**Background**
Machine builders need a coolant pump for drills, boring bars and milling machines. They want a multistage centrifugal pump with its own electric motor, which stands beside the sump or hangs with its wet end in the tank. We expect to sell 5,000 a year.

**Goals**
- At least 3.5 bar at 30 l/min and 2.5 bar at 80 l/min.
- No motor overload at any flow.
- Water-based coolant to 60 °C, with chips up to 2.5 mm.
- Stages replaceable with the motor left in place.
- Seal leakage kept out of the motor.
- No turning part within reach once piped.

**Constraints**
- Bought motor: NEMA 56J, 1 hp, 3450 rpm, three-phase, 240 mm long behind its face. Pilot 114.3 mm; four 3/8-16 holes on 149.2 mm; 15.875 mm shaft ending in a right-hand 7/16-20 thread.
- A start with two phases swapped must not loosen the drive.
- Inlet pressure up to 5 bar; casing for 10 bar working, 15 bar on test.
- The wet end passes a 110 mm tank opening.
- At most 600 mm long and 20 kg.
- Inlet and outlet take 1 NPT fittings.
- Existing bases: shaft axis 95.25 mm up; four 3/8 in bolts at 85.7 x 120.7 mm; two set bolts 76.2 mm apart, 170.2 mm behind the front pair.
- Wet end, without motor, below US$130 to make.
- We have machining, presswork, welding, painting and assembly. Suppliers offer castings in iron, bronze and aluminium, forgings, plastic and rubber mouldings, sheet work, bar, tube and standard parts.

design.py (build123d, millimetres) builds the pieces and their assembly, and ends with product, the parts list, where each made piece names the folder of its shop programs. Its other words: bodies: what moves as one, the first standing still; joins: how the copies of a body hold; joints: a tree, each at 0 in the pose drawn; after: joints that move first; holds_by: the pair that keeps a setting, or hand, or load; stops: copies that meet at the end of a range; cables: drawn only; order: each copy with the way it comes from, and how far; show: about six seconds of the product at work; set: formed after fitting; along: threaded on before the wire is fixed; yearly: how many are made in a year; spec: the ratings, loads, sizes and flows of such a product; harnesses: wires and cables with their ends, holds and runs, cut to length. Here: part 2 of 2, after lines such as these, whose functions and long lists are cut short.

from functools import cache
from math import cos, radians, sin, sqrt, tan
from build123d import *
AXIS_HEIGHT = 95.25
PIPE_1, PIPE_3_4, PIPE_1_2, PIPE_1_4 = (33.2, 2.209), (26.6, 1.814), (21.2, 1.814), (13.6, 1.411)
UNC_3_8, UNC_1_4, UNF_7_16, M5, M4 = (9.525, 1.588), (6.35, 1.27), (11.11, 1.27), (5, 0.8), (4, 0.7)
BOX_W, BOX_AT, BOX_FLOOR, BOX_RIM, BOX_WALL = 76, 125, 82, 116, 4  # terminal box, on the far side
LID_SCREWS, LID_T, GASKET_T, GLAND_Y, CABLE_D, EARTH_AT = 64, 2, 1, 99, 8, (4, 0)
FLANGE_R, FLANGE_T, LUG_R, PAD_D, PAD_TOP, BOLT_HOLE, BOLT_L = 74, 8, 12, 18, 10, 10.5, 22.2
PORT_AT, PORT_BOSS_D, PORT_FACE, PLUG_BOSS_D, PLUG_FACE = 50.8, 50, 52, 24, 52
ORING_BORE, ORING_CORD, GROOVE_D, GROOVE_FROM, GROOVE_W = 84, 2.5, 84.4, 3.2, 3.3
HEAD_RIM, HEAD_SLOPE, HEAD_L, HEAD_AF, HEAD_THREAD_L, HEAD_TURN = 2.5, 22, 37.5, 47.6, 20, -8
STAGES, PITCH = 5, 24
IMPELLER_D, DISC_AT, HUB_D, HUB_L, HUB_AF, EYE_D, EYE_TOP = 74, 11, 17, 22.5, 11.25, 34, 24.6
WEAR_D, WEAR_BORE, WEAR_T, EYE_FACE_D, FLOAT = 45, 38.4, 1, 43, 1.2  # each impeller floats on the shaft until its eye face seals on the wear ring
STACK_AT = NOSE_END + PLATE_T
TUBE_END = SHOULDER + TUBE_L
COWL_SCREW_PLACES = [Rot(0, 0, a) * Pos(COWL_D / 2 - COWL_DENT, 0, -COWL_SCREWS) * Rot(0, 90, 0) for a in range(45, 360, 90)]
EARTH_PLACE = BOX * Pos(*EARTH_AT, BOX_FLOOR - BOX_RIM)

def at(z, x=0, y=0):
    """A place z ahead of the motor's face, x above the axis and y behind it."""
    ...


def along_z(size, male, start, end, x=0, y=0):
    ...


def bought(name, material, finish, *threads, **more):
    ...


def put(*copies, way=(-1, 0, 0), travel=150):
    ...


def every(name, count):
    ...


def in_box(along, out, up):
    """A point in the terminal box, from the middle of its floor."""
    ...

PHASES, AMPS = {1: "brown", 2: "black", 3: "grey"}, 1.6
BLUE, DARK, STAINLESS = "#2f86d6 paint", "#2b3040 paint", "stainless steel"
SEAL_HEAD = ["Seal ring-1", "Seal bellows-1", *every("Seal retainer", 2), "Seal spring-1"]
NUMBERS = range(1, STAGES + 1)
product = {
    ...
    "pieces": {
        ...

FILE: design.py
        "O-ring": bought(f"ORING {ORING_BORE}x{ORING_CORD}", "rubber FKM", "black rubber"),
        "Tip bush": bought("flanged plain bush 10 x 12 x 15, flange 18, for running in liquid", "PEEK", "dark grey plastic"),
        "Spring pin": bought("slotted spring pin ISO 8752 3 x 24, stainless", "stainless spring steel 301", STAINLESS, flexible=True),
        "Port bushing": bought("hexagon reducing bushing 1 NPT x 3/4 NPT", "brass", "brass", along_z(PIPE_1, True, 0, -25), along_z(PIPE_3_4, False, 5, -11)),
        "Side plug": bought("hexagon pipe plug 1/4 NPT", "stainless steel 304", STAINLESS, along_z(PIPE_1_4, True, 0, -15)),
        "Flange bolt": bought("hexagon bolt 3/8-16 x 7/8, grade 5", "steel", "zinc steel", along_z(UNC_3_8, True, 0, -BOLT_L)),
        "Foot bolt": bought("hexagon bolt 1/4-20 x 5/8, grade 5", "steel", "zinc steel", along_z(UNC_1_4, True, 0, -15.9)),
        "Foot lock washer": bought("toothed lock washer DIN 6797 A 6.4", "spring steel", "zinc steel"),  # earths the foot
    },
    "bodies": {
        "frame": ["Adapter-1"],
        "rotor": ["Motor shaft-1", "Slinger-1", *SEAL_HEAD, "Coupling-1", "Spring pin-1", "Shaft-1"],
        **{f"impeller {k}": [f"Impeller-{k}", f"Impeller cover-{k}"] for k in NUMBERS},
    },
    "joins": [
        ["Slinger-1", "Motor shaft-1", "press"], ["Seal cup-1", "Adapter-1", "press"], ["Seal bellows-1", "Motor shaft-1", "press"],
        ["Spring pin-1", "Coupling-1", "press"], ["Spring pin-1", "Shaft-1", "press"], ["Tip bush-1", "Head-1", "press"],
        *[[f"Impeller cover-{k}", f"Impeller-{k}", "weld"] for k in NUMBERS],  # ultrasonic
    ],
    # in the motor's bearings and the tip bush, clockwise from the motor's end, which tightens the coupling on the 56J thread
    "joints": [{"name": "spin", "type": "hinge", "on": "frame", "moves": "rotor", "at": [0, 0, AXIS_HEIGHT], "axis": [-1, 0, 0]},
               *[{"name": f"float {k}", "type": "slide", "on": "rotor", "moves": f"impeller {k}", "at": at(STACK_AT + (k - 1) * PITCH + DISC_AT).position,
                  "axis": [1, 0, 0], "range": [0, FLOAT], "holds_by": "load"} for k in NUMBERS]],
    "stops": [stop for k in NUMBERS for stop in ({"joint": f"float {k}", "at": 0, "between": [f"Impeller cover-{k}", f"Wear ring-{k}"]},
                                                 {"joint": f"float {k}", "at": FLOAT, "between": [f"Impeller-{k}", f"Diffuser-{k}"]})],
    # threaded pieces go in straight, and the motor comes with its shaft and fan cover in place
    "order": [
        {"put": ["Motor-1", "Motor shaft-1", "Fan cover-1"]},
        *[put(f"Cover screw-{k + 1}", way=Plane(at(0) * place).z_dir, travel=15) for k, place in enumerate(COWL_SCREW_PLACES)],
        put("Slinger-1"),
        {"group": "adapter", "steps": [{"put": ["Adapter-1"]}, put("Seal cup-1", "Seal seat-1"), put("O-ring-1")]},
        put("@adapter"), put("Flange bolt-1", "Flange bolt-2"),
        {"put": ["Foot-1"], "path": [[-3, 0, 0], [0, 0, -80]]},
        put("Flange bolt-3", "Flange bolt-4", travel=30), put("Foot lock washer-1", travel=60), put("Foot bolt-1", travel=60),
        put(*SEAL_HEAD),
        {"group": "shaft", "steps": [{"put": ["Coupling-1"]}, put("Shaft-1"), put("Spring pin-1", way=(0, 0, 1), travel=40)]},
        put("@shaft"),  # 10 N m with removable threadlocker, which holds through a start on swapped phases
        put("Stack plate-1", travel=200),
        *[step for k in NUMBERS for step in (
            put(f"Diffuser-{k}", travel=200),
            {"group": f"impeller {k}", "steps": [{"put": [f"Impeller-{k}"]}, put(f"Impeller cover-{k}", travel=30)]},
            put(f"@impeller {k}", travel=200), put(f"Wear ring-{k}"), put(f"Bowl-{k}", travel=200))],
        put("Tube-1", travel=200),
        {"group": "head", "steps": [{"put": ["Head-1"]}, put("O-ring-2", "Tip bush-1", way=(1, 0, 0), travel=50)]},
        put("@head"),  # 100 N m, which clamps the bowls with 7 kN
        put("Port bushing-1", way=(0, 0, 1), travel=40), put("Side plug-1", way=(0, -1, 0), travel=30),  # with pipe sealant
        put("Cable gland-1", way=(0, 0, -1), travel=15), put("Earth lock washer-1", way=(0, 1, 0), travel=50), put("Earth screw-1", way=(0, 1, 0), travel=50),
        put("Lid gasket-1", way=(0, 1, 0), travel=20), put("Terminal lid-1", way=(0, 1, 0), travel=20), put(*every("Lid screw", 4), way=(0, 1, 0), travel=20),
    ],
    # the nine leads joined for 460 V; the cable goes on to the machine's starter with its fuses and overload relay
    "harnesses": [
        {"name": "Motor leads", "after": "Earth screw-1",
         "ends": {"motor": {"on": "Motor-1", "by": "lead", "at": in_box(16, 0, 22), "out": [0, 1, 0], "row": [1, 0, 0], "pitch": 2.6},
                  "line": {"by": "bullet", "at": in_box(-5, 21, 4), "out": [0, 0, 1], "row": [1, 0, 0], "pitch": 6, "mates": "Supply.line"},
                  **{f"series{k}": {"by": "splice", "at": in_box(2 + 8 * k, 24, -8), "along": [0, 0, -1]} for k in PHASES}},
         "runs": [["motor", 41, "line"], *[["motor", 45, f"series{k}"] for k in PHASES]],
         "wires": [*[[f"L{k}", f"motor.{k}", f"line.{k}", "AWG18 600 V black", AMPS] for k in PHASES],
                   *[[f"S{k}", f"motor.{k + n}", f"series{k}.1", "AWG18 600 V black", AMPS] for k in PHASES for n in (3, 6)]]},
        {"name": "Supply", "after": "Earth screw-1",
         "ends": {"starter": {"by": "open", "at": [BOX_AT, 190, CABLE_D / 2], "out": [0, -1, 0]},
                  "jacket": {"by": "strip", "at": in_box(0, 17, -28), "along": [0, 0, 1]},
                  "line": {"by": "bullet", "at": in_box(-5, 21, 4), "out": [0, 0, -1], "row": [1, 0, 0], "pitch": 6, "mates": "Motor leads.line"},
                  "earth": {"on": "Earth screw-1", "by": "ring M4", "at": (at(0) * EARTH_PLACE).position, "out": [-1, 0, 0], "row": [0, 1, 0]}},  # the lug lies on the lock washer
         "holds": {"gland": {"by": "Cable gland-1", "at": in_box(0, 17, -BOX_W / 2 - 12), "along": [0, 0, 1]}},
         "runs": [["starter", 117, "gland", 22, "jacket", 20.5, "line"], ["jacket", 52, "earth"]],
         "cables": [{"kind": "4x1.5 cable", "d": CABLE_D, "from": "starter", "to": "jacket",
                     "cores": [*[[f"L{k}", str(k), str(k), colour, AMPS] for k, colour in PHASES.items()], ["PE", "4", "4", "green-yellow", 0]]}],
         "wires": [*[[f"L{k}", f"jacket.{k}", f"line.{k}", f"1.5 mm2 {colour}", AMPS] for k, colour in PHASES.items()],
                   ["PE", "jacket.4", "earth.1", "1.5 mm2 green-yellow"]]}],
    "show": [{"move": {"spin": 2160}, "seconds": 6, "steady": True}],
    "spec": {
        "size": [533, None, None], "grams": 18000, "volts": 460, "watts": 746, "ip": 55,
        "mates": [["Head-1", "1 NPT"], ["Adapter-1", "1 NPT"], ["Adapter-1", "NEMA 56C input"]],  # 56J: the face of 56C with a threaded shaft
        "loads": [{"in": "Tube-1", "bar": 12.4}, {"in": "Adapter-1", "bar": 12.4}, {"in": "Head-1", "bar": 12.4}, {"joint": "spin", "newton_metres": 2.1}],
        # it delivers 30 to 125 l/min, and adds up to 4.5 bar to the pressure at its inlet
        "flows": [{"of": "water", "bar": 12.4, "in": [3 - TUBE_END - HEAD_L, 0, AXIS_HEIGHT], "out": [-PORT_AT, 0, AXIS_HEIGHT + PORT_FACE + 15]}],  # coolant, at the casing's rating
    },
}
